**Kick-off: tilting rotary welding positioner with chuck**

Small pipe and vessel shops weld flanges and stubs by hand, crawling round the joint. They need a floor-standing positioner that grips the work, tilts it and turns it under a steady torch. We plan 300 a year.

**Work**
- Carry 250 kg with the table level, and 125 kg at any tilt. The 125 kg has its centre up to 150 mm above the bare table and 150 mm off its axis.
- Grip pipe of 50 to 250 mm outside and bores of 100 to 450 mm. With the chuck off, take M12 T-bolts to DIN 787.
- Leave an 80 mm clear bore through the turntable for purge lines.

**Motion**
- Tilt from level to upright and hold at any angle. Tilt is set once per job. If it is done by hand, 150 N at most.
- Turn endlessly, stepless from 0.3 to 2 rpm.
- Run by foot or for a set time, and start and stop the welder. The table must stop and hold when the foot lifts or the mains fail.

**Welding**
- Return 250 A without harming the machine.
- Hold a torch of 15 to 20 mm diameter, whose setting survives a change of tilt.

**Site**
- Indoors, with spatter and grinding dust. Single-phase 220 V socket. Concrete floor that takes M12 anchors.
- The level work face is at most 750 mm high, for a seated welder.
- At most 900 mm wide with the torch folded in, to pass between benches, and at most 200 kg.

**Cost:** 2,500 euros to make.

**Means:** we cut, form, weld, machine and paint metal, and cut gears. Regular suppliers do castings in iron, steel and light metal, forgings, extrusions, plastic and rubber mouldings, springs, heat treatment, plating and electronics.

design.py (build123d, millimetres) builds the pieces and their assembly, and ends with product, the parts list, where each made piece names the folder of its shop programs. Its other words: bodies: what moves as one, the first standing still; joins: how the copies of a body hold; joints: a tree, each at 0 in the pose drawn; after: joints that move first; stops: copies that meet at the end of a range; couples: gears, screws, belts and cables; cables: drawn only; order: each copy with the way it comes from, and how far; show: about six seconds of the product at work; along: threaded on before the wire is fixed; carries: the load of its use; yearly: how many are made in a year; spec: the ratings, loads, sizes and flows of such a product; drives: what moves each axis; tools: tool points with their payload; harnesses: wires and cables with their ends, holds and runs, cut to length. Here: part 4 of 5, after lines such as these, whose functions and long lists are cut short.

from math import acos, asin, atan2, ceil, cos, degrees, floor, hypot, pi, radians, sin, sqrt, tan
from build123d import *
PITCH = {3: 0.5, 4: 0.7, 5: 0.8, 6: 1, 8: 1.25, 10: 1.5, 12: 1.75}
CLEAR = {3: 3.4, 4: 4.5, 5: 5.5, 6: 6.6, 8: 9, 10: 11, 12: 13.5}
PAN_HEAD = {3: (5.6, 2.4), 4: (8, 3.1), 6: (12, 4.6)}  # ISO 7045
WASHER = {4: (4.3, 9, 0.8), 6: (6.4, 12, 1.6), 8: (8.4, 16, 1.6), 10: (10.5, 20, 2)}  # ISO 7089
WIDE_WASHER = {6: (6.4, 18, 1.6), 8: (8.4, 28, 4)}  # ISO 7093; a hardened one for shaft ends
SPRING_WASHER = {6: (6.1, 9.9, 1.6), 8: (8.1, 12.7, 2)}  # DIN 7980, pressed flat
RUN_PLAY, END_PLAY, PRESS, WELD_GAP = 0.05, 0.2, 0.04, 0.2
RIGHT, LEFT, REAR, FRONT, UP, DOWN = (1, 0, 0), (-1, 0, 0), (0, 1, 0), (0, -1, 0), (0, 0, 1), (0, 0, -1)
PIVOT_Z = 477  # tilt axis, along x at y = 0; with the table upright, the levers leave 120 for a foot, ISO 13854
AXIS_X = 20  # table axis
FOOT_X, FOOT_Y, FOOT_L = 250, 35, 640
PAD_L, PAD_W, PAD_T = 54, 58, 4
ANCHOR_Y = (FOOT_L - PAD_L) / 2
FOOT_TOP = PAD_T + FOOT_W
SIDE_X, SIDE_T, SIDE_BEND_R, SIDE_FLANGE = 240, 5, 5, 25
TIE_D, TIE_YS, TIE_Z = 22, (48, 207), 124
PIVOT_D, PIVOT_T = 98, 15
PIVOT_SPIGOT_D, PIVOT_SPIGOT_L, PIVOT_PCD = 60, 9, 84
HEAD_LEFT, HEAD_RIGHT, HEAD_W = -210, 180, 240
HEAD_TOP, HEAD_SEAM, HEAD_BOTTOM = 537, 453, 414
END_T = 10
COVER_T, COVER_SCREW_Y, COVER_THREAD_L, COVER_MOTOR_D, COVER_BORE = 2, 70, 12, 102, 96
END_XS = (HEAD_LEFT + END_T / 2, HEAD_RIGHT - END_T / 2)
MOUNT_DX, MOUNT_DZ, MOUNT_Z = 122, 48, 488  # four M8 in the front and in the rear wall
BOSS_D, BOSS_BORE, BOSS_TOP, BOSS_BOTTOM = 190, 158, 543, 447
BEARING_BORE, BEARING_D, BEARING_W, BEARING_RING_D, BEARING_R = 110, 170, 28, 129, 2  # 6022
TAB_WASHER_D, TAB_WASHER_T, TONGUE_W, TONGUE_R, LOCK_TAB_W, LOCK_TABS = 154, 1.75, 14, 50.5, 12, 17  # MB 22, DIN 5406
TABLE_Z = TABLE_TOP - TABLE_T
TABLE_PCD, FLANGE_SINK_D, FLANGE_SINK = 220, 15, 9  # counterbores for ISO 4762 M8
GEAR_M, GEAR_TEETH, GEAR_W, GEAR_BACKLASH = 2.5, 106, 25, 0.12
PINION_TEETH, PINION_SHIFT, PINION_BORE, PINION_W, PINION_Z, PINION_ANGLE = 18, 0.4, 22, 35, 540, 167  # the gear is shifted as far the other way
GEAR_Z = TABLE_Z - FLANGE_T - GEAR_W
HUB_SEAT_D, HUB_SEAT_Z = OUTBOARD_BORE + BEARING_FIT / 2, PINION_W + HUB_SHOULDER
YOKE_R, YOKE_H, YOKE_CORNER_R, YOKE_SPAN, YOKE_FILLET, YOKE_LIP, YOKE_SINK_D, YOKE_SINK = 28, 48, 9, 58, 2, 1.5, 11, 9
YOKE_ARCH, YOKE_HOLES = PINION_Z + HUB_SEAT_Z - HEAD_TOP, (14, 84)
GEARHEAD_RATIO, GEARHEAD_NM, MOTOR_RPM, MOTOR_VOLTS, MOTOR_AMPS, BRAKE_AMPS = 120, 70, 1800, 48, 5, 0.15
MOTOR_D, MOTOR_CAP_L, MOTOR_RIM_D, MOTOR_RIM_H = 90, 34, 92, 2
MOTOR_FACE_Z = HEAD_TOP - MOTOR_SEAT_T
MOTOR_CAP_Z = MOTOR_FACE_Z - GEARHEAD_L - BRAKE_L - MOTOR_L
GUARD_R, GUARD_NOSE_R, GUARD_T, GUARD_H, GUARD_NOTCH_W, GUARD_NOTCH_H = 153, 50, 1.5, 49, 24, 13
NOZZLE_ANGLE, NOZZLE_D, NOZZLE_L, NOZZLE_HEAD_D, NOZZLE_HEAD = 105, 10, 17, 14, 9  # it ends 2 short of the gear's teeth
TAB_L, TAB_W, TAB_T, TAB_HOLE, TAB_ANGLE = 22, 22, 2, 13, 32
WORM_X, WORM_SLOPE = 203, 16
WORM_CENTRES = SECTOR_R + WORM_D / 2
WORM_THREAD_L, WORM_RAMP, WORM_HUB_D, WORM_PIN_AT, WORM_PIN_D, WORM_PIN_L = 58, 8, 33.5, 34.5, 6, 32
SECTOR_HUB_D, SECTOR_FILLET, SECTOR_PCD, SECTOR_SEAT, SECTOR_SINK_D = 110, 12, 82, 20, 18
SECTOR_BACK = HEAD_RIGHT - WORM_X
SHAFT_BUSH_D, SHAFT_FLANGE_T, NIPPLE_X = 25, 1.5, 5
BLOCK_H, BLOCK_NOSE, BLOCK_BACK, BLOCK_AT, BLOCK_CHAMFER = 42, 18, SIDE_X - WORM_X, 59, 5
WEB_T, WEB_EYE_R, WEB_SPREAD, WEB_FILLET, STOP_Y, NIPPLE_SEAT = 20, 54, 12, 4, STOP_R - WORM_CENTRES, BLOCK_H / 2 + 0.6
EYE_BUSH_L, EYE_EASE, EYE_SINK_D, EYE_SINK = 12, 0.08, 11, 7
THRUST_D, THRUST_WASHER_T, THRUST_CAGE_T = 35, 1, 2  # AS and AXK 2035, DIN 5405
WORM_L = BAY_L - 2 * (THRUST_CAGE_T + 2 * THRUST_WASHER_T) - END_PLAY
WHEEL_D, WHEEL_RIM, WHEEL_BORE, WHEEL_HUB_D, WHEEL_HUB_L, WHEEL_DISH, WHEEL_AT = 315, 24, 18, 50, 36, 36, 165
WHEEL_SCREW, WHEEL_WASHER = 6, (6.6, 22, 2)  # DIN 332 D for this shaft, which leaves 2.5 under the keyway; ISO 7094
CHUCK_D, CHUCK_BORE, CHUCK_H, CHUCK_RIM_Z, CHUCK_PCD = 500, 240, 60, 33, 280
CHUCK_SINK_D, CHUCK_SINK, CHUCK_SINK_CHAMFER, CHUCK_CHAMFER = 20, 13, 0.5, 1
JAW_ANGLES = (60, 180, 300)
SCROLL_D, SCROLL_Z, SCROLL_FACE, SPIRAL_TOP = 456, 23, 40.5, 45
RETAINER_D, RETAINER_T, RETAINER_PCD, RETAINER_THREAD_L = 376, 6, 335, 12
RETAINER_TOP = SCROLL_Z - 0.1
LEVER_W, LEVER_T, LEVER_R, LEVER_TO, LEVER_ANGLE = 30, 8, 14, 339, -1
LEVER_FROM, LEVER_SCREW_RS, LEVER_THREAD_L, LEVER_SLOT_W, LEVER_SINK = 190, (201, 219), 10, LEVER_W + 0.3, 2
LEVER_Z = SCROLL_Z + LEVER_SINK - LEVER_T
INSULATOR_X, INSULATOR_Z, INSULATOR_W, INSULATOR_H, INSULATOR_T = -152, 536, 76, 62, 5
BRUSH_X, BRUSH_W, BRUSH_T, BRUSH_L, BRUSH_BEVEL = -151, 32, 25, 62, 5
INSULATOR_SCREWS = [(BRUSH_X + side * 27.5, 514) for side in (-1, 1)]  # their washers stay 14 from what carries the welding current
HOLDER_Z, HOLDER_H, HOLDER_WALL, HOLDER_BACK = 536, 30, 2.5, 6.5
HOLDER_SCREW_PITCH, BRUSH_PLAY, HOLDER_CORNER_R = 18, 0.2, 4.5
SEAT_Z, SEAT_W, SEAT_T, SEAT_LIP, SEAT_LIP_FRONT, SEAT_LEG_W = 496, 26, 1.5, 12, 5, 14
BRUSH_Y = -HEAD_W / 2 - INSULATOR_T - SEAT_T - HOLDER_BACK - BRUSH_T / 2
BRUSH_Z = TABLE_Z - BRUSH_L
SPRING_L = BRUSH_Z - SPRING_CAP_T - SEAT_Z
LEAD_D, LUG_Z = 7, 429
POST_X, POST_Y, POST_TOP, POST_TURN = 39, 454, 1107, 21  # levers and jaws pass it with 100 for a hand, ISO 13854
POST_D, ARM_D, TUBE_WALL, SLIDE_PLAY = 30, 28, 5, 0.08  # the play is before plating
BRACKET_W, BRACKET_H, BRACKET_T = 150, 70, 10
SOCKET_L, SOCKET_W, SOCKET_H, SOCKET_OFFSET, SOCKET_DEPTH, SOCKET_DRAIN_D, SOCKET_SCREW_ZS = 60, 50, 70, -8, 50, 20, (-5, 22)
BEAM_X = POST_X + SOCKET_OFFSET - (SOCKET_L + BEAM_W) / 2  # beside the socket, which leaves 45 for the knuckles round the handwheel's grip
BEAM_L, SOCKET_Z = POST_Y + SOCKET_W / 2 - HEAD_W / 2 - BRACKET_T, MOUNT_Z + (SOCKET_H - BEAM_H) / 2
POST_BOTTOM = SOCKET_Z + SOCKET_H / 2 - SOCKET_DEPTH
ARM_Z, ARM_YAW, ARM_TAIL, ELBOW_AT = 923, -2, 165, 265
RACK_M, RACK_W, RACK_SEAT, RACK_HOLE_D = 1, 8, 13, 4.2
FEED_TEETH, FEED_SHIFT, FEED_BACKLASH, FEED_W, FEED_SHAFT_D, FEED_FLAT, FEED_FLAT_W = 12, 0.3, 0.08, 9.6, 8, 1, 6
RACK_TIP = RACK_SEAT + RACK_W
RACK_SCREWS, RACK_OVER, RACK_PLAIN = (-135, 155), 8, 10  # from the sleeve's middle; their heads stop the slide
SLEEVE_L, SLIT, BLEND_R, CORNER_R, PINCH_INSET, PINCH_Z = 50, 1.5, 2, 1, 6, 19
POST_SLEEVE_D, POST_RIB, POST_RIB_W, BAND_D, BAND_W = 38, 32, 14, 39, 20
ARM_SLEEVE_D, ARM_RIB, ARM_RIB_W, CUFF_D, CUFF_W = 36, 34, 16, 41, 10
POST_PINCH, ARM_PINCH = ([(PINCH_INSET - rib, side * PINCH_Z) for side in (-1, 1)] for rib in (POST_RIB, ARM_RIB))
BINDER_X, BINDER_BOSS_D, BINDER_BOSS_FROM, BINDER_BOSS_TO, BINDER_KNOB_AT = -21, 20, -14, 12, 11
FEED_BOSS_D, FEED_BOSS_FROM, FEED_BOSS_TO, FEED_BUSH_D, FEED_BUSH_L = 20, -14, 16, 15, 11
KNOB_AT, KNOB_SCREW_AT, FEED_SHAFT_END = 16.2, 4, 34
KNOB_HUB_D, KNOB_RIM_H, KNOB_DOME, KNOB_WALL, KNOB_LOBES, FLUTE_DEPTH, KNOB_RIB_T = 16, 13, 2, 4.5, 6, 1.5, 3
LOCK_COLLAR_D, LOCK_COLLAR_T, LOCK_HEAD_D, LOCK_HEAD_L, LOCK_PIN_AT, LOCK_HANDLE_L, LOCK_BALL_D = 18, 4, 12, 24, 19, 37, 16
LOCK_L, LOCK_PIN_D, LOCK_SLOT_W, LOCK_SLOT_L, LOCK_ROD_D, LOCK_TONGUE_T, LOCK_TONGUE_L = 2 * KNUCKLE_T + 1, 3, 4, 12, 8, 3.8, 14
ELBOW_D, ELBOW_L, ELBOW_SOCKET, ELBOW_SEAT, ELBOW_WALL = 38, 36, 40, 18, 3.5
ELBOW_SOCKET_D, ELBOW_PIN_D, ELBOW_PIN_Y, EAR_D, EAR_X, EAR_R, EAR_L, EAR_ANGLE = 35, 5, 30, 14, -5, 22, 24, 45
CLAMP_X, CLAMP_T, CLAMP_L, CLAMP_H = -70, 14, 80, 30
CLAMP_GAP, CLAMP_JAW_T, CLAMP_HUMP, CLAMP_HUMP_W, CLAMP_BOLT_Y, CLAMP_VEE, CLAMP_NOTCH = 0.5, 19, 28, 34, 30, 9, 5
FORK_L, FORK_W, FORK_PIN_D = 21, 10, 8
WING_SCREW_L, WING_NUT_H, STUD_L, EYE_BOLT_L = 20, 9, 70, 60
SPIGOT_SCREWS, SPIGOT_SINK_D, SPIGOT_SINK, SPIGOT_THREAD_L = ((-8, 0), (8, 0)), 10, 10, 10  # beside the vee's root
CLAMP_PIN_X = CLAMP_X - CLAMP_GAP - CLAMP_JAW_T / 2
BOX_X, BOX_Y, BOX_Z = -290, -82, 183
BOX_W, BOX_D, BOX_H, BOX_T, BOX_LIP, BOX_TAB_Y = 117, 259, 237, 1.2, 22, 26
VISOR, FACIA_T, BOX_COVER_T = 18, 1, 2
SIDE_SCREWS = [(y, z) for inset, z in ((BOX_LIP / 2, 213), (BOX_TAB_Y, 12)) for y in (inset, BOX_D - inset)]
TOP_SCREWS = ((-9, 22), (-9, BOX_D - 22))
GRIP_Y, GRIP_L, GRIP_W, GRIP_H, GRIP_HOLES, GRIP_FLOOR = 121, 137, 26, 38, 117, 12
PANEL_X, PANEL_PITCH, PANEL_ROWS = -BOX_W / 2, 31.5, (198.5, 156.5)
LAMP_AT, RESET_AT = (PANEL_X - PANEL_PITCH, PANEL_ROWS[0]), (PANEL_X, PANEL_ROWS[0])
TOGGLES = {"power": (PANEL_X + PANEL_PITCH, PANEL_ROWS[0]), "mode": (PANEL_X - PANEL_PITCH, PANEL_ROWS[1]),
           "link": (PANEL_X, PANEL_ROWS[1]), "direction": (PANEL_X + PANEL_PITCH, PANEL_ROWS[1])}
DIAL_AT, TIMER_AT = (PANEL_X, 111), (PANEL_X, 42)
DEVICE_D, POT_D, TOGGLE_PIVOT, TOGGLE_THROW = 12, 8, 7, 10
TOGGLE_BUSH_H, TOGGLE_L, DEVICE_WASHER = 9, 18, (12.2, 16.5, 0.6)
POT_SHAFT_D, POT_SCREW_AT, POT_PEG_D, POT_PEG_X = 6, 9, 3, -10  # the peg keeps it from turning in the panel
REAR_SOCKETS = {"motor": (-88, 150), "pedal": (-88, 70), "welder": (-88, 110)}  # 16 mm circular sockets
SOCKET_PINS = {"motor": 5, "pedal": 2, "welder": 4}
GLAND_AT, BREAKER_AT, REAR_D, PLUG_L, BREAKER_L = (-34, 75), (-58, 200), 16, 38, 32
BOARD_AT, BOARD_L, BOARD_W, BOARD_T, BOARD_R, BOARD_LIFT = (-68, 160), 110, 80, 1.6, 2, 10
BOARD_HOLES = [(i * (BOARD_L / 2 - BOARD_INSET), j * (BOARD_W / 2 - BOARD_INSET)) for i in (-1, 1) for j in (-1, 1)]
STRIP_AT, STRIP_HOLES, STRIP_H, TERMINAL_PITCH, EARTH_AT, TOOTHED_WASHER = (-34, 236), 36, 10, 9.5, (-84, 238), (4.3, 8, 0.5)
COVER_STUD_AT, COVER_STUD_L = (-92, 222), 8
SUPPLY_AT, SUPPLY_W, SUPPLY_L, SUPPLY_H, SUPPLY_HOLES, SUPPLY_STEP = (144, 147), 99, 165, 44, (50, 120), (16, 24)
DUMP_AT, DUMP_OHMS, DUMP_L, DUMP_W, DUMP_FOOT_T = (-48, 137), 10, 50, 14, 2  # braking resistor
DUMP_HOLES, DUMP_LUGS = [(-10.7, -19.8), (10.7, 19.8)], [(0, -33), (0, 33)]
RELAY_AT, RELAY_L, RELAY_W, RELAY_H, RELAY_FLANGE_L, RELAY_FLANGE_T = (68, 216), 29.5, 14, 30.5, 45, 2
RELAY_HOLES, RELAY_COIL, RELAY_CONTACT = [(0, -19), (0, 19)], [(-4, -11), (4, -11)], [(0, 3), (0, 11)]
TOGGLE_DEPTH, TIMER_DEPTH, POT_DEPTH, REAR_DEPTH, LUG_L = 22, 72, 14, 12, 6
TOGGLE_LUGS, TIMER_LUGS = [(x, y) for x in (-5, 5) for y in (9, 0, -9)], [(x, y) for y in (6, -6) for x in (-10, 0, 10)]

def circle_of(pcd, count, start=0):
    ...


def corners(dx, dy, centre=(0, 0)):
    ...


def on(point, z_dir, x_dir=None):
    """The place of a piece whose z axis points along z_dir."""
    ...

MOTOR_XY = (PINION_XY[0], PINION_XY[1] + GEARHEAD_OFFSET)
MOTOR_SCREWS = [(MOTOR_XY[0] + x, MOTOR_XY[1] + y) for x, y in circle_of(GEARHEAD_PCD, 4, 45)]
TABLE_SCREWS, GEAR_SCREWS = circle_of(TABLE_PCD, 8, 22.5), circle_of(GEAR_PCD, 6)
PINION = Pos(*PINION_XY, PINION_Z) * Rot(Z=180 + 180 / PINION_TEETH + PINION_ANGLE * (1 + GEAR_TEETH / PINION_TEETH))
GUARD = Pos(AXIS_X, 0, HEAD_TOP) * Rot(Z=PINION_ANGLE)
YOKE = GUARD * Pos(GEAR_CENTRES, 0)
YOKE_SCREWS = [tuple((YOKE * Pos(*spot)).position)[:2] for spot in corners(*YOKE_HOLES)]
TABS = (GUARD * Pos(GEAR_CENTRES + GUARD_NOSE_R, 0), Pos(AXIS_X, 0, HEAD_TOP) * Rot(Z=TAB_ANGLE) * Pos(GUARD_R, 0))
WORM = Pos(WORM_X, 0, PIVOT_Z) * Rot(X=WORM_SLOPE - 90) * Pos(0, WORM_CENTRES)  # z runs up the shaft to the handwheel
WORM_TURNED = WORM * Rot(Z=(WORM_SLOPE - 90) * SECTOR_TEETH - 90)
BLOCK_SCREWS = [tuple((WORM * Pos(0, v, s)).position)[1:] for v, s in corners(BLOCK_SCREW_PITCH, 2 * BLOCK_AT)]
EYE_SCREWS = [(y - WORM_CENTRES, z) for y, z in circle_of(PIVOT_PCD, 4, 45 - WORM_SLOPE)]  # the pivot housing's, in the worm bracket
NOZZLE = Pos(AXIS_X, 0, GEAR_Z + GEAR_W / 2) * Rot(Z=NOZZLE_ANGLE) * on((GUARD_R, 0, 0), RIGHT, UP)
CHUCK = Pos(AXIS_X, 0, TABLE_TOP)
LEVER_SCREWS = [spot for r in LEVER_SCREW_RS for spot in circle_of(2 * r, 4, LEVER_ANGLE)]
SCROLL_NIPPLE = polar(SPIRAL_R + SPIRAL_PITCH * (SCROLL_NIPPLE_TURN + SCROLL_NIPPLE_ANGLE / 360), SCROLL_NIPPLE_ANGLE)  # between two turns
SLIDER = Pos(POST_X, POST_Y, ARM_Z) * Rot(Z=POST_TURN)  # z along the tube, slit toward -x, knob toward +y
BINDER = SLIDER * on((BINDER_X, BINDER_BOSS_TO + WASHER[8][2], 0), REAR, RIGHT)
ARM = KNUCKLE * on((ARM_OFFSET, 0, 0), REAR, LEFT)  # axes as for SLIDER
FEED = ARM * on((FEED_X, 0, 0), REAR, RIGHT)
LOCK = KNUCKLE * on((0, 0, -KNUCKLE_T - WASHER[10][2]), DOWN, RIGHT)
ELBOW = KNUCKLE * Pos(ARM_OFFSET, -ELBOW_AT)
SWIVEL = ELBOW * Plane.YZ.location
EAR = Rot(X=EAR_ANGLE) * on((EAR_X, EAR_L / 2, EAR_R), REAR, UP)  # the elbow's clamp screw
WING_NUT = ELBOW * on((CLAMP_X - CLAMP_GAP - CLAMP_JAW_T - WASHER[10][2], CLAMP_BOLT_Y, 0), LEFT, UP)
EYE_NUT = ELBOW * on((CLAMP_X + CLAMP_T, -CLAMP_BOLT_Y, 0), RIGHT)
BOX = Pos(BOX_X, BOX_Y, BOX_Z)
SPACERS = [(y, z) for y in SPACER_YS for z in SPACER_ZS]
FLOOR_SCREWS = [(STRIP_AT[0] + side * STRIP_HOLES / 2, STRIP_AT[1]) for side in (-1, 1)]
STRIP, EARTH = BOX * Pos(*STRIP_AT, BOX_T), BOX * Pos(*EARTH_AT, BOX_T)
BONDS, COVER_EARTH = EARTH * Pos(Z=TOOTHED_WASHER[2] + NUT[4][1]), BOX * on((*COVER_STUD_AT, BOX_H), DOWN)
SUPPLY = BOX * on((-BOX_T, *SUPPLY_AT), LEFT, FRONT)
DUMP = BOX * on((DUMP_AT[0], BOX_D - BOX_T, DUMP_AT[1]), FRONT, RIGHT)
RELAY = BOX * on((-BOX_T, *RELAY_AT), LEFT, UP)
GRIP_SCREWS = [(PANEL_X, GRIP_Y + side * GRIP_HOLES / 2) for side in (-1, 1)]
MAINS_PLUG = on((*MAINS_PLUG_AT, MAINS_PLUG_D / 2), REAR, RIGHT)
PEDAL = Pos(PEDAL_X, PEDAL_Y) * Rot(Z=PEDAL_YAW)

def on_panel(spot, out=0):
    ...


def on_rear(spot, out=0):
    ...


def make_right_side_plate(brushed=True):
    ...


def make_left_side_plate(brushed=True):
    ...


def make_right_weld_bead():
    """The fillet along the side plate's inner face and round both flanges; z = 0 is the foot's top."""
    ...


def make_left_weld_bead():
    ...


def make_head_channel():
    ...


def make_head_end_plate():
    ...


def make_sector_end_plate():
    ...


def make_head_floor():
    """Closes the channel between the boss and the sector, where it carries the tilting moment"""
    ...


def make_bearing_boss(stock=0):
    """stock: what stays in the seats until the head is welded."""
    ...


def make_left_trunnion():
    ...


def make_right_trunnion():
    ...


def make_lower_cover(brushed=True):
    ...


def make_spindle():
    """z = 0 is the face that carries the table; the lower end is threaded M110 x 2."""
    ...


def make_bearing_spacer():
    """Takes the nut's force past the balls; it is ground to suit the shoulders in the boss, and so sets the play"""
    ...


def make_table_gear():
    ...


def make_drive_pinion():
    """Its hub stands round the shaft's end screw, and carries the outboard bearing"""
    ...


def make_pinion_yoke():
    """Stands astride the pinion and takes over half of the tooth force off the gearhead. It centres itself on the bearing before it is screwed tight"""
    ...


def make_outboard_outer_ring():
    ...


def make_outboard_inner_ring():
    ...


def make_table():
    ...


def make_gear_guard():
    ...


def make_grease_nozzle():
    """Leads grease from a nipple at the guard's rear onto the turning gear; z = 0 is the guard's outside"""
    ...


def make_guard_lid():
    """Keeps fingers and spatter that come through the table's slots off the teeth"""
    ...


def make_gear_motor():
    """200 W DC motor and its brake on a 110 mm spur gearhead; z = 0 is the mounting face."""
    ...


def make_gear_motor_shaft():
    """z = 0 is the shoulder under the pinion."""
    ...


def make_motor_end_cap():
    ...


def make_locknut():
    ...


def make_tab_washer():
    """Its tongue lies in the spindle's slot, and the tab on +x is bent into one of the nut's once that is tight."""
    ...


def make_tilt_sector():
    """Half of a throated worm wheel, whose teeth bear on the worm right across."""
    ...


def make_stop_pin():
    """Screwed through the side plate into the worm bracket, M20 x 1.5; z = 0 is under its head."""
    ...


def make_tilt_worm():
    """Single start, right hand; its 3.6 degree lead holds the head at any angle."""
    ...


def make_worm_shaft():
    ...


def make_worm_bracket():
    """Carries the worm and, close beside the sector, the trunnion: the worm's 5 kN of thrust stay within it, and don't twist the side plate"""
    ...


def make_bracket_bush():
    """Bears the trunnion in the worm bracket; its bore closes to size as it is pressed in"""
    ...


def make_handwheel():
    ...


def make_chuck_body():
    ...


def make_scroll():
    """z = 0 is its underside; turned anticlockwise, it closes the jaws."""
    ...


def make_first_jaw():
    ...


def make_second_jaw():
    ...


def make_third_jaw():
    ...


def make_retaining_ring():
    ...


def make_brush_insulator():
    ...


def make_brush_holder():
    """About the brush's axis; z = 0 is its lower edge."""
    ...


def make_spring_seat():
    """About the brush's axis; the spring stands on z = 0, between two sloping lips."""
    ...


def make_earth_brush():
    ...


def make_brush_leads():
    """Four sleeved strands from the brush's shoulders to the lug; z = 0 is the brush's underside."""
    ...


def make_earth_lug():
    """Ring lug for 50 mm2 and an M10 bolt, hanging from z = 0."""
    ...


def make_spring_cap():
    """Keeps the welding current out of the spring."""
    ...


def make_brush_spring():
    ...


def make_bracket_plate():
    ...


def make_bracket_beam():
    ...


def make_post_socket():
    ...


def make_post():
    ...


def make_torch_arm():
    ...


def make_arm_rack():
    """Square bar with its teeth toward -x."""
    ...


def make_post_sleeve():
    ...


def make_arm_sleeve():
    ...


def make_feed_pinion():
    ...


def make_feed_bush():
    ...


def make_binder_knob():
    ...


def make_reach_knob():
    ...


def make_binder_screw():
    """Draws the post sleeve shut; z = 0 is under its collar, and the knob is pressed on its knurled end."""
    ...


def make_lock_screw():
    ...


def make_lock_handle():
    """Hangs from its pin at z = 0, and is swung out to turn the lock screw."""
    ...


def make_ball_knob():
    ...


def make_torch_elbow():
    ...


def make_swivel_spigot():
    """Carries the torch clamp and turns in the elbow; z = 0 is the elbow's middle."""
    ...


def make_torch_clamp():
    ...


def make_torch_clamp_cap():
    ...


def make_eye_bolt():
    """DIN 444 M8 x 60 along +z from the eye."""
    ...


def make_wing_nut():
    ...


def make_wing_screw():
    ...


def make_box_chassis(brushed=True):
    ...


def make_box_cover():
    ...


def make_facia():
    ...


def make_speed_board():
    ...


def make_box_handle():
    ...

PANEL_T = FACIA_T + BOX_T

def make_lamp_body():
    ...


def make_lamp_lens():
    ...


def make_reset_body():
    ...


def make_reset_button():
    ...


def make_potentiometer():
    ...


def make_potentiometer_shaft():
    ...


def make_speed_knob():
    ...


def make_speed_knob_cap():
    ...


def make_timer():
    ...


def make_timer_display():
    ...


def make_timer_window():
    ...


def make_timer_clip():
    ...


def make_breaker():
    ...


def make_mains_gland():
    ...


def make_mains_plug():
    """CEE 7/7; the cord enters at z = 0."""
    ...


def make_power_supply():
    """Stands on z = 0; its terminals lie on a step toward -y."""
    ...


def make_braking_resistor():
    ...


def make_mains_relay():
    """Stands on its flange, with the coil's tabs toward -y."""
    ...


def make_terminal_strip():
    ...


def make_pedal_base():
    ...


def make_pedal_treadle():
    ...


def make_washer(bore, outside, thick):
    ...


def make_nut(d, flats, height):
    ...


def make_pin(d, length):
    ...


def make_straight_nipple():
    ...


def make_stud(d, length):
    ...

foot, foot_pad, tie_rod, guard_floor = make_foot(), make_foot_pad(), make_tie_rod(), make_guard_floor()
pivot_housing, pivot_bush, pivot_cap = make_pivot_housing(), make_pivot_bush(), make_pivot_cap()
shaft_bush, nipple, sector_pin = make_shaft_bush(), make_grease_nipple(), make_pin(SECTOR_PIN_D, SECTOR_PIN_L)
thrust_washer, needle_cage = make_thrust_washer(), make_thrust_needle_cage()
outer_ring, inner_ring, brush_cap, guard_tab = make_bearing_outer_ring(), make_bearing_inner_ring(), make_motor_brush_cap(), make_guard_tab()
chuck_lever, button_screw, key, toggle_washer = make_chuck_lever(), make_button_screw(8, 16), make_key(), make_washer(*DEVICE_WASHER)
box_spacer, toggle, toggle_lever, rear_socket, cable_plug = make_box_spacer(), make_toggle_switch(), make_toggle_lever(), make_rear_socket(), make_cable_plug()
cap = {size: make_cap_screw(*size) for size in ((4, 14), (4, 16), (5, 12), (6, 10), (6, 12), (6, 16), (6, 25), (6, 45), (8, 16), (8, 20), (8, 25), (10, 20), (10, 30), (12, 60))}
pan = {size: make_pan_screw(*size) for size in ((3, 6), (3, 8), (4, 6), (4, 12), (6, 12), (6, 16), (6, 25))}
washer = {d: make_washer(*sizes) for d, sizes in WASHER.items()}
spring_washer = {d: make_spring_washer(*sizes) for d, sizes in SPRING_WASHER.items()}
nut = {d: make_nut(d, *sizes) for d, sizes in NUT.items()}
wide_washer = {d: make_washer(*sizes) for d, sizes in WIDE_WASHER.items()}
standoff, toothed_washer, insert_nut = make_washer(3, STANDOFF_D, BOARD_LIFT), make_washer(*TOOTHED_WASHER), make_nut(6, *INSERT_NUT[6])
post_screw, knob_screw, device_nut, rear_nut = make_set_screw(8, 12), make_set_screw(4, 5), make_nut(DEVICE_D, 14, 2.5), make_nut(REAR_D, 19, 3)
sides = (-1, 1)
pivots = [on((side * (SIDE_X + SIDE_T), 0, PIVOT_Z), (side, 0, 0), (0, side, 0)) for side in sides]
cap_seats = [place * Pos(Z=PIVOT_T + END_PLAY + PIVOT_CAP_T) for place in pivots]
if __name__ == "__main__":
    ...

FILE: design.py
    tie_ends = [on((side * (SIDE_X + SIDE_T), y, TIE_Z), (side, 0, 0)) for side in sides for y in TIE_YS]
    sector = on((WORM_X, 0, PIVOT_Z), RIGHT, REAR)
    block_seats = [on((SIDE_X + SIDE_T, y, z), RIGHT) for y, z in BLOCK_SCREWS]
    worm_ends = [WORM * on((0, 0, side * WORM_L / 2), (0, 0, side)) for side in sides]
    bearings = [Pos(AXIS_X, 0, z) for z in (BOSS_TOP - BEARING_W, BOSS_BOTTOM)]
    pinion_top, wheel_top = PINION * Pos(Z=PINION_W), WORM_TURNED * Pos(Z=WHEEL_AT + WHEEL_HUB_L)
    insulator_seats = [on((x, -HEAD_W / 2 - INSULATOR_T, z), FRONT) for x, z in INSULATOR_SCREWS]
    bracket = on((AXIS_X, HEAD_W / 2, MOUNT_Z), REAR, RIGHT)
    bracket_seats = [bracket * Pos(u, v, BRACKET_T) for u, v in corners(MOUNT_DX, MOUNT_DZ)]
    board = BOX * on((*BOARD_AT, BOARD_LIFT), UP, FRONT)

    assembly = Compound(children=[
        *[Pos(side * FOOT_X, FOOT_Y, PAD_T) * foot for side in sides],  # Foot
        *[Pos(x, y) * foot_pad for x in (-FOOT_X, FOOT_X) for y in (FOOT_Y - ANCHOR_Y, FOOT_Y, FOOT_Y + ANCHOR_Y)],  # Foot pad
        Pos(-SIDE_X, 0, PIVOT_Z) * make_left_side_plate(),  # Left side plate-1
        Pos(SIDE_X, 0, PIVOT_Z) * make_right_side_plate(),  # Right side plate-1
        Pos(-SIDE_X, 0, FOOT_TOP) * make_left_weld_bead(),  # Left weld bead-1
        Pos(SIDE_X, 0, FOOT_TOP) * make_right_weld_bead(),  # Right weld bead-1
        *[on((0, y, TIE_Z), RIGHT) * tie_rod for y in TIE_YS],  # Tie rod
        *[place * washer[10] for place in tie_ends],  # Tie rod washer
        *[place * Pos(Z=WASHER[10][2]) * cap[10, 20] for place in tie_ends],  # Tie rod screw
        *[place * pivot_housing for place in pivots],  # Pivot housing
        *[place * pivot_bush for place in pivots],  # Pivot bush
        *[pivots[0] * on((*spot, -SIDE_T), DOWN) * cap[6, 12] for spot in circle_of(PIVOT_PCD, 4, 45)],  # Pivot housing screw
        *[place * Pos(Z=PIVOT_T + END_PLAY) * pivot_cap for place in pivots],  # Pivot cap
        *[place * washer[8] for place in cap_seats],  # Pivot cap washer
        *[place * Pos(Z=WASHER[8][2]) * spring_washer[8] for place in cap_seats],  # Pivot cap lock washer
        *[place * Pos(Z=WASHER[8][2] + SPRING_WASHER[8][2]) * cap[8, 16] for place in cap_seats],  # Pivot cap screw

        WORM * make_worm_bracket(),  # Worm bracket-1
        WORM * on((BLOCK_BACK - WEB_T, -WORM_CENTRES, 0), RIGHT, UP) * make_bracket_bush(),  # Bracket bush-1
        *[WORM * on((BLOCK_BACK - WEB_T + EYE_SINK, *spot), LEFT) * cap[6, 25] for spot in EYE_SCREWS],  # Bracket eye screw
        *[WORM * Rot(Z=-degrees(asin(2 * NIPPLE_X / SHAFT_BUSH_D))) * on((0, 0, side * BLOCK_AT), (0, 0, -side), (-side, 0, 0)) * shaft_bush for side in sides],  # Shaft bush
        *[WORM * on((NIPPLE_X, NIPPLE_SEAT, side * BLOCK_AT), REAR, UP) * nipple for side in sides],  # Grease nipple
        *[place * washer[10] for place in block_seats],  # Worm bracket washer
        *[place * Pos(Z=WASHER[10][2]) * cap[10, 20] for place in block_seats],  # Worm bracket screw
        WORM_TURNED * make_tilt_worm(),  # Tilt worm-1
        WORM_TURNED * make_worm_shaft(),  # Worm shaft-1
        WORM_TURNED * on((-WORM_PIN_L / 2, 0, WORM_PIN_AT), RIGHT) * make_pin(WORM_PIN_D, WORM_PIN_L),  # Worm pin-1
        *[place * Pos(Z=z) * thrust_washer for z in (0, THRUST_WASHER_T + THRUST_CAGE_T) for place in worm_ends],  # Thrust washer
        *[place * Pos(Z=THRUST_WASHER_T) * needle_cage for place in worm_ends],  # Thrust needle cage
        WORM_TURNED * Pos(Z=WHEEL_AT) * make_handwheel(),  # Handwheel-1
        wheel_top * make_washer(*WHEEL_WASHER),  # Handwheel washer-1
        wheel_top * Pos(Z=WHEEL_WASHER[2]) * cap[WHEEL_SCREW, 16],  # Handwheel screw-1
        WORM * on((BLOCK_BACK + SIDE_T, STOP_Y, 0), RIGHT) * make_stop_pin(),  # Stop pin-1
        sector * make_tilt_sector(),  # Tilt sector-1
        *[sector * Pos(*spot, SECTOR_BACK + SECTOR_SEAT) * cap[10, 30] for spot in circle_of(SECTOR_PCD, 4, 45)],  # Sector screw
        *[sector * Pos(*spot, SECTOR_BACK - END_T) * sector_pin for spot in circle_of(SECTOR_PCD, 2)],  # Sector pin

        Pos(0, 0, HEAD_TOP) * make_head_channel(),  # Head channel-1
        on((END_XS[0], 0, PIVOT_Z), RIGHT, REAR) * make_head_end_plate(),  # Head end plate-1
        on((END_XS[1], 0, PIVOT_Z), RIGHT, REAR) * make_sector_end_plate(),  # Sector end plate-1
        Pos(AXIS_X, 0, HEAD_SEAM) * make_head_floor(),  # Head floor-1
        Pos(AXIS_X, 0, BOSS_BOTTOM) * make_bearing_boss(),  # Bearing boss-1
        on((HEAD_LEFT, 0, PIVOT_Z), LEFT) * make_left_trunnion(),  # Left trunnion-1
        on((HEAD_RIGHT, 0, PIVOT_Z), RIGHT) * make_right_trunnion(),  # Right trunnion-1
        Pos(0, 0, HEAD_BOTTOM) * make_lower_cover(),  # Lower cover-1
        *[on((x, side * COVER_SCREW_Y, HEAD_BOTTOM), DOWN) * cap[5, 12] for x in END_XS for side in sides],  # Lower cover screw

        *[place * outer_ring for place in bearings],  # Bearing outer ring
        *[place * inner_ring for place in bearings],  # Bearing inner ring
        Pos(AXIS_X, 0, TABLE_Z) * make_spindle(),  # Spindle-1
        Pos(AXIS_X, 0, BOSS_BOTTOM + BEARING_W) * make_bearing_spacer(),  # Bearing spacer-1
        on((AXIS_X, 0, BOSS_BOTTOM), DOWN, RIGHT) * make_tab_washer(),  # Tab washer-1
        on((AXIS_X, 0, BOSS_BOTTOM - TAB_WASHER_T), DOWN, RIGHT) * make_locknut(),  # Spindle locknut-1
        Pos(AXIS_X, 0, GEAR_Z) * make_table_gear(),  # Table gear-1
        *[Pos(AXIS_X + x, y, TABLE_Z - FLANGE_SINK) * cap[8, 25] for x, y in GEAR_SCREWS],  # Table gear screw
        Pos(AXIS_X, 0, TABLE_Z) * make_table(),  # Table-1
        *[CHUCK * Pos(*spot, -FLANGE_SINK) * cap[8, 20] for spot in TABLE_SCREWS],  # Table screw
        Pos(*MOTOR_XY, MOTOR_FACE_Z) * make_gear_motor(),  # Gear motor-1
        PINION * make_gear_motor_shaft(),  # Gear motor shaft-1
        Pos(*MOTOR_XY, MOTOR_CAP_Z) * make_motor_end_cap(),  # Motor end cap-1
        *[Pos(*MOTOR_XY, MOTOR_CAP_Z) * on((side * (MOTOR_D / 2 + 2), 0, -16), (side, 0, 0)) * brush_cap for side in sides],  # Motor brush cap
        *[Pos(*spot, HEAD_TOP) * washer[8] for spot in MOTOR_SCREWS],  # Motor washer
        *[Pos(*spot, HEAD_TOP + WASHER[8][2]) * spring_washer[8] for spot in MOTOR_SCREWS],  # Motor lock washer
        *[Pos(*spot, HEAD_TOP + WASHER[8][2] + SPRING_WASHER[8][2]) * cap[8, 25] for spot in MOTOR_SCREWS],  # Motor screw
        PINION * make_drive_pinion(),  # Drive pinion-1
        PINION * Pos(PINION_BORE / 2, 0, PINION_W / 2) * key,  # Key-1
        WORM_TURNED * Pos(WHEEL_BORE / 2, 0, WHEEL_AT + WHEEL_HUB_L / 2) * key,  # Key-2
        pinion_top * wide_washer[8],  # Shaft end washer-1
        pinion_top * Pos(Z=WIDE_WASHER[8][2]) * button_screw,  # Shaft end screw-1
        PINION * Pos(Z=HUB_SEAT_Z) * make_outboard_inner_ring(),  # Pinion bearing inner ring-1
        YOKE * Pos(Z=YOKE_ARCH) * make_outboard_outer_ring(),  # Pinion bearing outer ring-1
        YOKE * make_pinion_yoke(),  # Pinion yoke-1
        *[Pos(*spot, HEAD_TOP + YOKE_H - YOKE_SINK) * cap[6, 45] for spot in YOKE_SCREWS],  # Yoke screw
        GUARD * make_gear_guard(),  # Gear guard-1
        GUARD * Pos(Z=GUARD_H) * make_guard_lid(),  # Guard lid-1
        NOZZLE * make_grease_nozzle(),  # Grease nozzle-1
        NOZZLE * Pos(Z=NOZZLE_HEAD) * make_straight_nipple(),  # Gear grease nipple-1
        *[Pos(AXIS_X, 0, HEAD_TOP) * Rot(Z=angle) * guard_floor for angle in (0, 180)],  # Guard floor
        *[place * guard_tab for place in TABS],  # Guard tab
        *[place * Pos(TAB_HOLE, 0, TAB_T) * washer[6] for place in TABS],  # Guard washer
        *[place * Pos(TAB_HOLE, 0, TAB_T + WASHER[6][2]) * cap[6, 10] for place in TABS],  # Guard screw

        CHUCK * make_chuck_body(),  # Chuck body-1
        CHUCK * Pos(Z=SCROLL_Z) * make_scroll(),  # Scroll-1
        CHUCK * Rot(Z=JAW_ANGLES[0]) * make_first_jaw(),  # First jaw-1
        CHUCK * Rot(Z=JAW_ANGLES[1]) * make_second_jaw(),  # Second jaw-1
        CHUCK * Rot(Z=JAW_ANGLES[2]) * make_third_jaw(),  # Third jaw-1
        CHUCK * Pos(Z=RETAINER_TOP - RETAINER_T) * make_retaining_ring(),  # Retaining ring-1
        *[CHUCK * on((*spot, RETAINER_TOP - RETAINER_T), DOWN) * cap[6, 16] for spot in circle_of(RETAINER_PCD, 6, 30)],  # Retaining ring screw
        *[CHUCK * Rot(Z=LEVER_ANGLE + 90 * k) * Pos(LEVER_FROM, 0, LEVER_Z) * chuck_lever for k in range(4)],  # Chuck lever
        *[CHUCK * on((*spot, LEVER_Z), DOWN) * button_screw for spot in LEVER_SCREWS],  # Lever screw
        CHUCK * on((*SCROLL_NIPPLE, SCROLL_Z), DOWN, SCROLL_NIPPLE) * nipple,  # Grease nipple-3
        *[CHUCK * Pos(*spot, CHUCK_H - CHUCK_SINK) * cap[12, 60] for spot in circle_of(CHUCK_PCD, 3)],  # Chuck screw

        on((INSULATOR_X, -HEAD_W / 2, INSULATOR_Z), FRONT, RIGHT) * make_brush_insulator(),  # Brush insulator-1
        *[place * washer[6] for place in insulator_seats],  # Insulator washer
        *[place * Pos(Z=WASHER[6][2]) * spring_washer[6] for place in insulator_seats],  # Insulator lock washer
        *[place * Pos(Z=WASHER[6][2] + SPRING_WASHER[6][2]) * pan[6, 16] for place in insulator_seats],  # Insulator screw
        Pos(BRUSH_X, BRUSH_Y, HOLDER_Z) * make_brush_holder(),  # Brush holder-1
        *[on((BRUSH_X + side * HOLDER_SCREW_PITCH / 2, -HEAD_W / 2, HOLDER_Z + HOLDER_H / 2), REAR) * pan[4, 12] for side in sides],  # Brush holder screw
        Pos(BRUSH_X, BRUSH_Y, SEAT_Z) * make_spring_seat(),  # Spring seat-1
        Pos(BRUSH_X, BRUSH_Y, BRUSH_Z) * make_earth_brush(),  # Earth brush-1
        Pos(BRUSH_X, BRUSH_Y, BRUSH_Z) * make_brush_leads(),  # Brush leads-1
        Pos(BRUSH_X, BRUSH_Y, LUG_Z) * make_earth_lug(),  # Earth lug-1
        Pos(BRUSH_X, BRUSH_Y, SEAT_Z + SPRING_L) * make_spring_cap(),  # Brush spring cap-1
        Pos(BRUSH_X, BRUSH_Y, SEAT_Z) * make_brush_spring(),  # Brush spring-1

        bracket * make_bracket_plate(),  # Bracket plate-1
        bracket * Pos(BEAM_X - AXIS_X, 0, BRACKET_T) * make_bracket_beam(),  # Bracket beam-1
        Pos(POST_X, POST_Y, SOCKET_Z) * make_post_socket(),  # Post socket-1
        *[place * washer[8] for place in bracket_seats],  # Bracket washer
        *[place * Pos(Z=WASHER[8][2]) * cap[8, 20] for place in bracket_seats],  # Bracket screw
        Pos(POST_X, POST_Y, POST_BOTTOM) * make_post(),  # Post-1
        *[on((POST_X, POST_Y + (POST_D - SLIDE_PLAY) / 2 + 12, SOCKET_Z + z), REAR) * post_screw for z in SOCKET_SCREW_ZS],  # Post set screw
        SLIDER * make_post_sleeve(),  # Post sleeve-1
        *[SLIDER * on((x, POST_RIB_W / 2, z), REAR) * cap[4, 14] for x, z in POST_PINCH],  # Post pinch screw
        BINDER * Pos(Z=-WASHER[8][2]) * washer[8],  # Binder washer-1
        BINDER * make_binder_screw(),  # Binder screw-1
        BINDER * Pos(Z=BINDER_KNOB_AT) * make_binder_knob(),  # Binder knob-1
        ARM * make_torch_arm(),  # Torch arm-1
        ARM * Pos(-RACK_SEAT, 0) * make_arm_rack(),  # Arm rack-1
        *[ARM * on((-RACK_TIP, 0, z), LEFT) * pan[4, 12] for z in RACK_SCREWS],  # Rack screw
        ARM * make_arm_sleeve(),  # Arm sleeve-1
        *[ARM * on((x, ARM_RIB_W / 2, z), REAR) * cap[4, 16] for x, z in ARM_PINCH],  # Arm pinch screw
        FEED * make_feed_pinion(),  # Feed pinion-1

        FEED * Pos(Z=FEED_BOSS_TO - FEED_BUSH_L) * make_feed_bush(),  # Feed bush-1
        FEED * Pos(Z=KNOB_AT) * make_reach_knob(),  # Reach knob-1
        FEED * on((KNOB_HUB_D / 2, 0, KNOB_AT + KNOB_SCREW_AT), RIGHT) * knob_screw,  # Knob set screw-1
        LOCK * Pos(Z=-WASHER[10][2]) * washer[10],  # Lock screw washer-1
        LOCK * make_lock_screw(),  # Lock screw-1
        LOCK * Pos(Z=LOCK_PIN_AT) * make_lock_handle(),  # Lock handle-1
        LOCK * Pos(Z=LOCK_PIN_AT + LOCK_HANDLE_L) * make_ball_knob(),  # Ball knob-1
        LOCK * on((-LOCK_HEAD_D / 2, 0, LOCK_PIN_AT), RIGHT) * make_pin(LOCK_PIN_D, LOCK_HEAD_D),  # Lock handle pin-1
        ELBOW * make_torch_elbow(),  # Torch elbow-1
        ELBOW * Pos(0, ELBOW_PIN_Y, -16) * make_pin(ELBOW_PIN_D, 32),  # Elbow pin-1
        ELBOW * EAR * Rot(Z=-35) * make_wing_screw(),  # Wing screw-1
        SWIVEL * make_swivel_spigot(),  # Swivel spigot-1
        ELBOW * Pos(CLAMP_X, 0) * make_torch_clamp(),  # Torch clamp-1
        *[SWIVEL * on((*spot, CLAMP_X + SPIGOT_SINK), DOWN) * cap[5, 12] for spot in SPIGOT_SCREWS],  # Spigot screw
        ELBOW * on((ELBOW_L / 2 + 0.1, 0, 0), RIGHT) * wide_washer[6],  # Swivel washer-1
        ELBOW * on((ELBOW_L / 2 + 0.1 + WIDE_WASHER[6][2], 0, 0), RIGHT) * pan[6, 12],  # Swivel screw-1
        ELBOW * Pos(CLAMP_X - CLAMP_GAP, 0) * make_torch_clamp_cap(),  # Torch clamp cap-1
        ELBOW * on((CLAMP_X + CLAMP_T, CLAMP_BOLT_Y, 0), LEFT) * make_stud(10, STUD_L),  # Clamp stud-1
        WING_NUT * Pos(Z=-WASHER[10][2]) * washer[10],  # Wing nut washer-1
        WING_NUT * make_wing_nut(),  # Wing nut-1
        ELBOW * on((CLAMP_PIN_X, -CLAMP_BOLT_Y, 0), RIGHT, UP) * make_eye_bolt(),  # Eye bolt-1
        ELBOW * Pos(CLAMP_PIN_X, -CLAMP_BOLT_Y, -CLAMP_H / 2) * make_pin(FORK_PIN_D, CLAMP_H),  # Eye bolt pin-1
        EYE_NUT * nut[8],  # Eye bolt nut-1

        *[on((BOX_X, y, z), RIGHT) * box_spacer for y, z in SPACERS],  # Box spacer
        *[on((-SIDE_X, y, z), RIGHT) * cap[6, 16] for y, z in SPACERS],  # Spacer screw
        BOX * make_box_chassis(),  # Box chassis-1
        *[on((BOX_X - BOX_T, y, z), LEFT) * pan[6, 12] for y, z in SPACERS],  # Box screw
        BOX * make_box_cover(),  # Box cover-1
        *[BOX * on((-BOX_W - BOX_COVER_T, y, z), LEFT) * pan[3, 6] for y, z in SIDE_SCREWS],  # Box cover screw
        *[BOX * Pos(x, y, BOX_H + BOX_COVER_T) * pan[3, 6] for x, y in TOP_SCREWS],  # Box cover screw
        BOX * Pos(PANEL_X, GRIP_Y, BOX_H + BOX_COVER_T) * make_box_handle(),  # Box handle-1
        *[BOX * Pos(*spot, BOX_H + BOX_COVER_T + GRIP_FLOOR) * pan[6, 25] for spot in GRIP_SCREWS],  # Handle screw
        *[BOX * on((*spot, BOX_H), DOWN) * wide_washer[6] for spot in GRIP_SCREWS],  # Handle washer
        *[BOX * on((*spot, BOX_H - WIDE_WASHER[6][2]), DOWN) * insert_nut for spot in GRIP_SCREWS],  # Handle nut
        on_panel((0, 0), -FACIA_T) * make_facia(),  # Facia-1
        *[on_panel(spot) * toggle for spot in TOGGLES.values()],  # Toggle switch
        *[on_panel(spot, TOGGLE_PIVOT) * Rot(X=TOGGLE_THROW) * toggle_lever for spot in TOGGLES.values()],  # Toggle lever
        *[on_panel(spot) * toggle_washer for spot in TOGGLES.values()],  # Toggle washer
        *[on_panel(spot, DEVICE_WASHER[2]) * device_nut for spot in TOGGLES.values()],  # Device nut
        on_panel(LAMP_AT) * make_lamp_body(),  # Pilot lamp-1
        on_panel(LAMP_AT) * make_lamp_lens(),  # Pilot lamp lens-1
        on_panel(RESET_AT) * make_reset_body(),  # Reset switch-1
        on_panel(RESET_AT) * make_reset_button(),  # Reset button-1
        *[on_panel(spot, -PANEL_T) * Rot(X=180) * device_nut for spot in (LAMP_AT, RESET_AT)],  # Device nut
        on_panel(DIAL_AT) * make_potentiometer(),  # Potentiometer-1
        on_panel(DIAL_AT) * make_potentiometer_shaft(),  # Potentiometer shaft-1
        on_panel(DIAL_AT) * make_nut(POT_D, 11, 2),  # Potentiometer nut-1
        on_panel(DIAL_AT) * make_speed_knob(),  # Speed knob-1
        on_panel(DIAL_AT) * make_speed_knob_cap(),  # Speed knob cap-1
        on_panel(DIAL_AT) * on((0, -POT_SHAFT_D / 2 - 5, POT_SCREW_AT), FRONT) * knob_screw,  # Knob set screw-2
        on_panel(TIMER_AT) * make_timer(),  # Timer-1
        on_panel(TIMER_AT) * make_timer_display(),  # Timer display-1
        on_panel(TIMER_AT) * make_timer_window(),  # Timer window-1
        on_panel(TIMER_AT) * make_timer_clip(),  # Timer clip-1
        *[on_rear(spot) * rear_socket for spot in REAR_SOCKETS.values()],  # Rear socket
        *[on_rear(spot) * cable_plug for spot in REAR_SOCKETS.values()],  # Cable plug
        on_rear(GLAND_AT) * make_mains_gland(),  # Mains gland-1
        *[on_rear(spot, -BOX_T) * Rot(X=180) * rear_nut for spot in REAR_SOCKETS.values()],  # Rear nut
        on_rear(GLAND_AT, -BOX_T) * Rot(X=180) * rear_nut,  # Gland nut-1
        on_rear(BREAKER_AT) * make_breaker(),  # Circuit breaker-1
        on_rear(BREAKER_AT) * device_nut,  # Device nut-7
        DUMP * make_braking_resistor(),  # Braking resistor-1
        *[DUMP * on((*spot, -BOX_T), DOWN) * pan[3, 8] for spot in DUMP_HOLES],  # Resistor screw
        *[DUMP * Pos(*spot, DUMP_FOOT_T) * nut[3] for spot in DUMP_HOLES],  # Resistor nut
        RELAY * make_mains_relay(),  # Mains relay-1
        *[RELAY * on((*spot, -BOX_T), DOWN) * pan[3, 8] for spot in RELAY_HOLES],  # Relay screw
        *[RELAY * Pos(*spot, RELAY_FLANGE_T) * nut[3] for spot in RELAY_HOLES],  # Relay nut
        *[board * Pos(*spot, -BOARD_LIFT) * standoff for spot in BOARD_HOLES],  # Board standoff
        board * make_speed_board(),  # Speed board-1
        *[board * Pos(*spot, BOARD_T) * pan[3, 6] for spot in BOARD_HOLES],  # Board screw
        SUPPLY * make_power_supply(),  # Power supply-1
        *[SUPPLY * on((*spot, -BOX_T), DOWN) * pan[4, 6] for spot in corners(*SUPPLY_HOLES)],  # Supply screw
        STRIP * make_terminal_strip(),  # Terminal strip-1
        *[BOX * Pos(*spot, BOX_T + 4) * pan[3, 6] for spot in FLOOR_SCREWS],  # Floor screw
        EARTH * Pos(Z=-BOX_T) * make_stud(4, 16),  # Earth stud-1
        COVER_EARTH * make_stud(4, COVER_STUD_L),  # Cover stud-1
        *[place * toothed_washer for place in (EARTH, BONDS, COVER_EARTH)],  # Toothed washer
        *[place * Pos(Z=TOOTHED_WASHER[2]) * nut[4] for place in (EARTH, BONDS, COVER_EARTH)],  # Earth nut

        MAINS_PLUG * make_mains_plug(),  # Mains plug-1
        PEDAL * make_pedal_base(),  # Foot switch-1
        PEDAL * make_pedal_treadle(),  # Foot switch treadle-1
    ])


# ======== The product

def made(material, finish, *names, **more):
    return {name: {"folder": name.lower().replace(" ", "_"), "material": material, "finish": finish, **more} for name in names}


def standard(size, *names, finish="zinc steel"):
    return {name: {"bought": size, "finish": finish} for name in names}


def unit(name, material, finish, grams, *threads):
    return {"bought": name, "material": material, "finish": finish, "grams": grams, **({"threads": list(threads)} if threads else {})}


def thread(male, d, pitch, start, end, xy=(0, 0)):
    return {"male": male, "d": d, "pitch": pitch, "from": [*xy, start], "to": [*xy, end]}


def copies(name, last, first=1):
    return [f"{name}-{k}" for k in range(first, last + 1)]


def ones(*names):
    return [f"{name}-1" for name in names]


def point(place, *xyz):
    return tuple((place * Pos(*xyz)).position) if xyz else tuple(place.position)


def way(place, direction):
    return tuple(Vector(point(place, *direction)) - place.position)


def put(names, direction=None, travel=40):
    step = {"put": [names] if isinstance(names, str) else names}
    return step | {"from": direction, "travel": travel} if direction else step


def led(names, *moves):
    return put(names) | {"path": list(moves)}


def joint(name, kind, parent, body, at, axis, limits=None, **more):
    return {"name": name, "type": kind, "on": parent, "moves": body, "at": at, "axis": axis, **({"range": limits} if limits else {}), **more}


def hand_screw(name, parent, place, d, length):
    """A screw or nut that is undone along the z axis of its place, and leaves its thread after that length."""
    return joint(name, "screw", parent, name, point(place), way(place, UP), [0, 360 * ceil(length / PITCH[d])], pitch=PITCH[d], comes_out=True)


BLUE, BLACK, GREEN, OXIDE = "#2f9be6 paint", "#26282e paint", "#0f9470 paint", "blackened steel"
MOTOR = "DC gear motor 48 V 200 W 1800 rpm, 110 mm spur gearhead 120:1, 70 N m, 2 kN overhung, with suppressor and 1 N m power-off brake"
BEARING = "ball bearing 6022-2RS/C3, 110 x 170 x 28"
OUTBOARD = "ball bearing 61807-2RS, 35 x 47 x 7"
THRUST = "needle thrust bearing AXK 2035 with two washers AS 2035, 20 x 35 x 4"
BRUSH = "copper-graphite earth brush 25 x 32, 300 A, with leads, lug and insulating cap"
TOGGLE = "toggle switch DPDT 250 V 15 A, M12"
LAMP = "pilot lamp 12 V 0.2 W, M12"
RESET = "push button 250 V 3 A, M12"
POT = "potentiometer 4.7 kOhm 2 W"
KNOB = "pointer knob 27 mm, with a brass bush for a 6 mm shaft"
TIMER = "digital interval timer 12 V 1.2 W, 48 x 48, with terminals and cover"
FOOT_SWITCH = "foot switch 250 V 10 A, with return spring and microswitch"

MAINS_AMPS, TRIGGER = 2, ("AWG22 white 600 V", 0.5)
LIVE, NEUTRAL, PROTECTIVE, PLUS, MINUS = ((f"0.75 mm2 {colour}", amps) for colour, amps in (
    ("brown", MAINS_AMPS), ("blue", MAINS_AMPS), ("green-yellow", 0), ("red", MOTOR_AMPS), ("black", MOTOR_AMPS)))
TABLE_RATIO = GEAR_TEETH / PINION_TEETH
FEED_RATIO = pi * RACK_M * FEED_TEETH / 360
SLEEVE_STOP = SLEEVE_L / 2 + PAN_HEAD[4][0] / 2
LIFT_RANGE = [SOCKET_Z + (SOCKET_H + SLEEVE_L) / 2 - ARM_Z, POST_TOP - SLEEVE_L / 2 - ARM_Z]
REACH_RANGE = [RACK_SCREWS[0] + SLEEVE_STOP, RACK_SCREWS[1] - SLEEVE_STOP]
SWING_RANGE, HANDLE_SWING, LOOSENED = [-96, 55], 109, 360
STUD_FREE = STUD_L - CLAMP_T - CLAMP_GAP - CLAMP_JAW_T - WASHER[10][2]
EYE_BOLT_FREE = CLAMP_PIN_X + EYE_BOLT_L - CLAMP_X - CLAMP_T
EYE_BOLT_SWING = degrees((CLEAR[8] - 8) / 2 / (EYE_BOLT_L - EYE_BOLT_FREE))  # in its hole
CLAMP_OPEN = STUD_FREE - WING_NUT_H
JAWS = ("First jaw", "Second jaw", "Third jaw")
UP_SHAFT, OUT_OF_BOX = way(WORM, UP), (-BOX_W - 20, 0, 0)

# The spare cord lies coiled round the pedal; the rest runs along the left foot and up behind the box
CORD_COIL = [point(PEDAL, *spot) for spot in (
    (1, 78, 8), (-9, 94, 4), (-32, 92, 3), (-56, 68, 3), (-66, 36, 3), (-58, 10, 3), (-40, -12, 3), (-37, -36, 3), (-22, -50, 3), (0, -53, 3), (23, -51, 3),
    (38, -35, 3), (38, 0, 3), (39, 42, 3), (27, 62, 3), (0, 70, 3), (-22, 73, 3), (-43, 61, 3), (-57, 33, 8), (-59, 0, 9), (-56, -22, 4), (-44, -42, 3), (-24, -56, 3),
    (3, -60, 3), (28, -55, 3), (44, -35, 3), (43, 0, 5), (41, 42, 9), (28, 61, 12), (0, 64, 18), (-28, 62, 12), (-41, 42, 12), (-42, 14, 14), (-46, -8, 15),
    (-65, -22, 11), (-84, -10, 4), (-90, 16, 3))]
CORD_WAY = [(-FOOT_X + 36, y, 3) for y in (-40, 100, 230)] + [
    (x - FOOT_X, y, z) for x, y, z in ((37, 268, 14), (37, 292, 45), (30, 301, 82), (-10, 302, 128), (-75, 296, 182), (-116, 278, 228), (-127, 250, 250))]


def plug_end(use):
    k = list(REAR_SOCKETS).index(use) + 1
    return {"on": f"Rear socket-{k}", "drawn": f"Cable plug-{k}", "by": f"M17 {SOCKET_PINS[use]}", "at": point(on_rear(REAR_SOCKETS[use], PLUG_L)), "out": REAR}


def in_box(*xyz):
    return point(BOX, *xyz)


def terminals(copy, place, spots, z, by="solder", out=DOWN, **more):
    """A loom's end; its pins count through the spots."""
    pins = {str(k): point(place, *spot, z) for k, spot in enumerate(spots, 1)}
    return {"on": copy, "by": by, "pins": pins, "at": [sum(axis) / len(pins) for axis in zip(*pins.values())], "out": way(place, out), **more}


def supply_end(spots):
    return terminals("Power supply-1", SUPPLY, spots, SUPPLY_STEP[1], "fork M4", FRONT, row=LEFT)


def toggle_end(use, *used):
    return terminals(f"Toggle switch-{list(TOGGLES).index(use) + 1}", on_panel(TOGGLES[use]), [TOGGLE_LUGS[k] for k in used], -TOGGLE_DEPTH - LUG_L)


def socket_end(use):
    return terminals(plug_end(use)["on"], on_rear(REAR_SOCKETS[use]), circle_of(7, SOCKET_PINS[use]), -REAR_DEPTH)


def earth_end(out, place=BONDS, stud="Earth stud-1"):
    """The cord's earth lies under a nut of its own, the others above it."""
    return {"on": stud, "by": "ring M4", "at": point(place), "out": out, "row": way(place, UP), "fitted_in_place": True}


def board_ends(*refs):
    return {ref: {"board": "Speed board-1", "ref": ref} for ref in refs}


def side_frame_steps(k, side, out):
    inward = (-out[0], 0, 0)
    return [put(f"Foot-{k}"), put(copies("Foot pad", 3 * k, 3 * k - 2), DOWN), put(f"{side} side plate-1", UP), put(f"{side} weld bead-1", inward),
            {"group": f"pivot {k}", "steps": [put(f"Pivot housing-{k}"), put(f"Pivot bush-{k}", inward)]}, put(f"@pivot {k}", out, 60)]


# Electrics: 220 V 50 Hz, 2 A (mains cord and loom): gland, terminal strip, 3 A breaker, two-pole power toggle, power supply and the mains relay's coil.
#   48 V DC, 5 A (supply lead): power supply to speed board, fused there. The board makes 12 V, 0.5 A for lamp, timer, pedal and its two relays.
#   Stop (panel loom): with the power toggle off or the mains gone, the mains relay takes the 12 V from lamp, timer and pedal.
#     The welder's contact opens, the table is braked and the timer is cleared, even while a sinking load feeds the board.
#   Motor, up to 46 V either way (motor loom and cable): from the board's bridge through the motor socket. Wired for its 5 A; the board limits it to between 3.8 and 4.2 A.
#     More than 3.3 A for 0.7 s stops table and welder in the same way, until the power toggle has been off. Limit and trip have one reference, so a jam trips at any speed.
#   Holding brake, 48 V, 0.15 A (the same way): released by the board while it runs; it holds an off-centre load on the tilted table.
#   Braking resistor (resistor lead): takes what the motor feeds back while such a load sinks; fused on the board with 1.6 A.
#   Run input (panel loom, pedal lead and cord): foot switch or timer, as the mode toggle chooses; the reset button starts the timer.
#   Speed input (speed lead): direction toggle and potentiometer, faster clockwise. Welder socket (motor loom): a free relay contact, through the link toggle.
#   Protective earth: from the cord to the chassis's stud, and from there to power supply and cover.
#     The mains stay within the box, which stands on plastic spacers, and only floating 48 V leave it: no welding current can reach the protective earth.
#   Welding return, 300 A: work, jaws, chuck, table, brush, lug. With the welder's cable bolted to the lug, it passes neither bearings nor box.
product = {
    "name": "Tilting rotary welding positioner with three-jaw chuck",
    "yearly": 300,
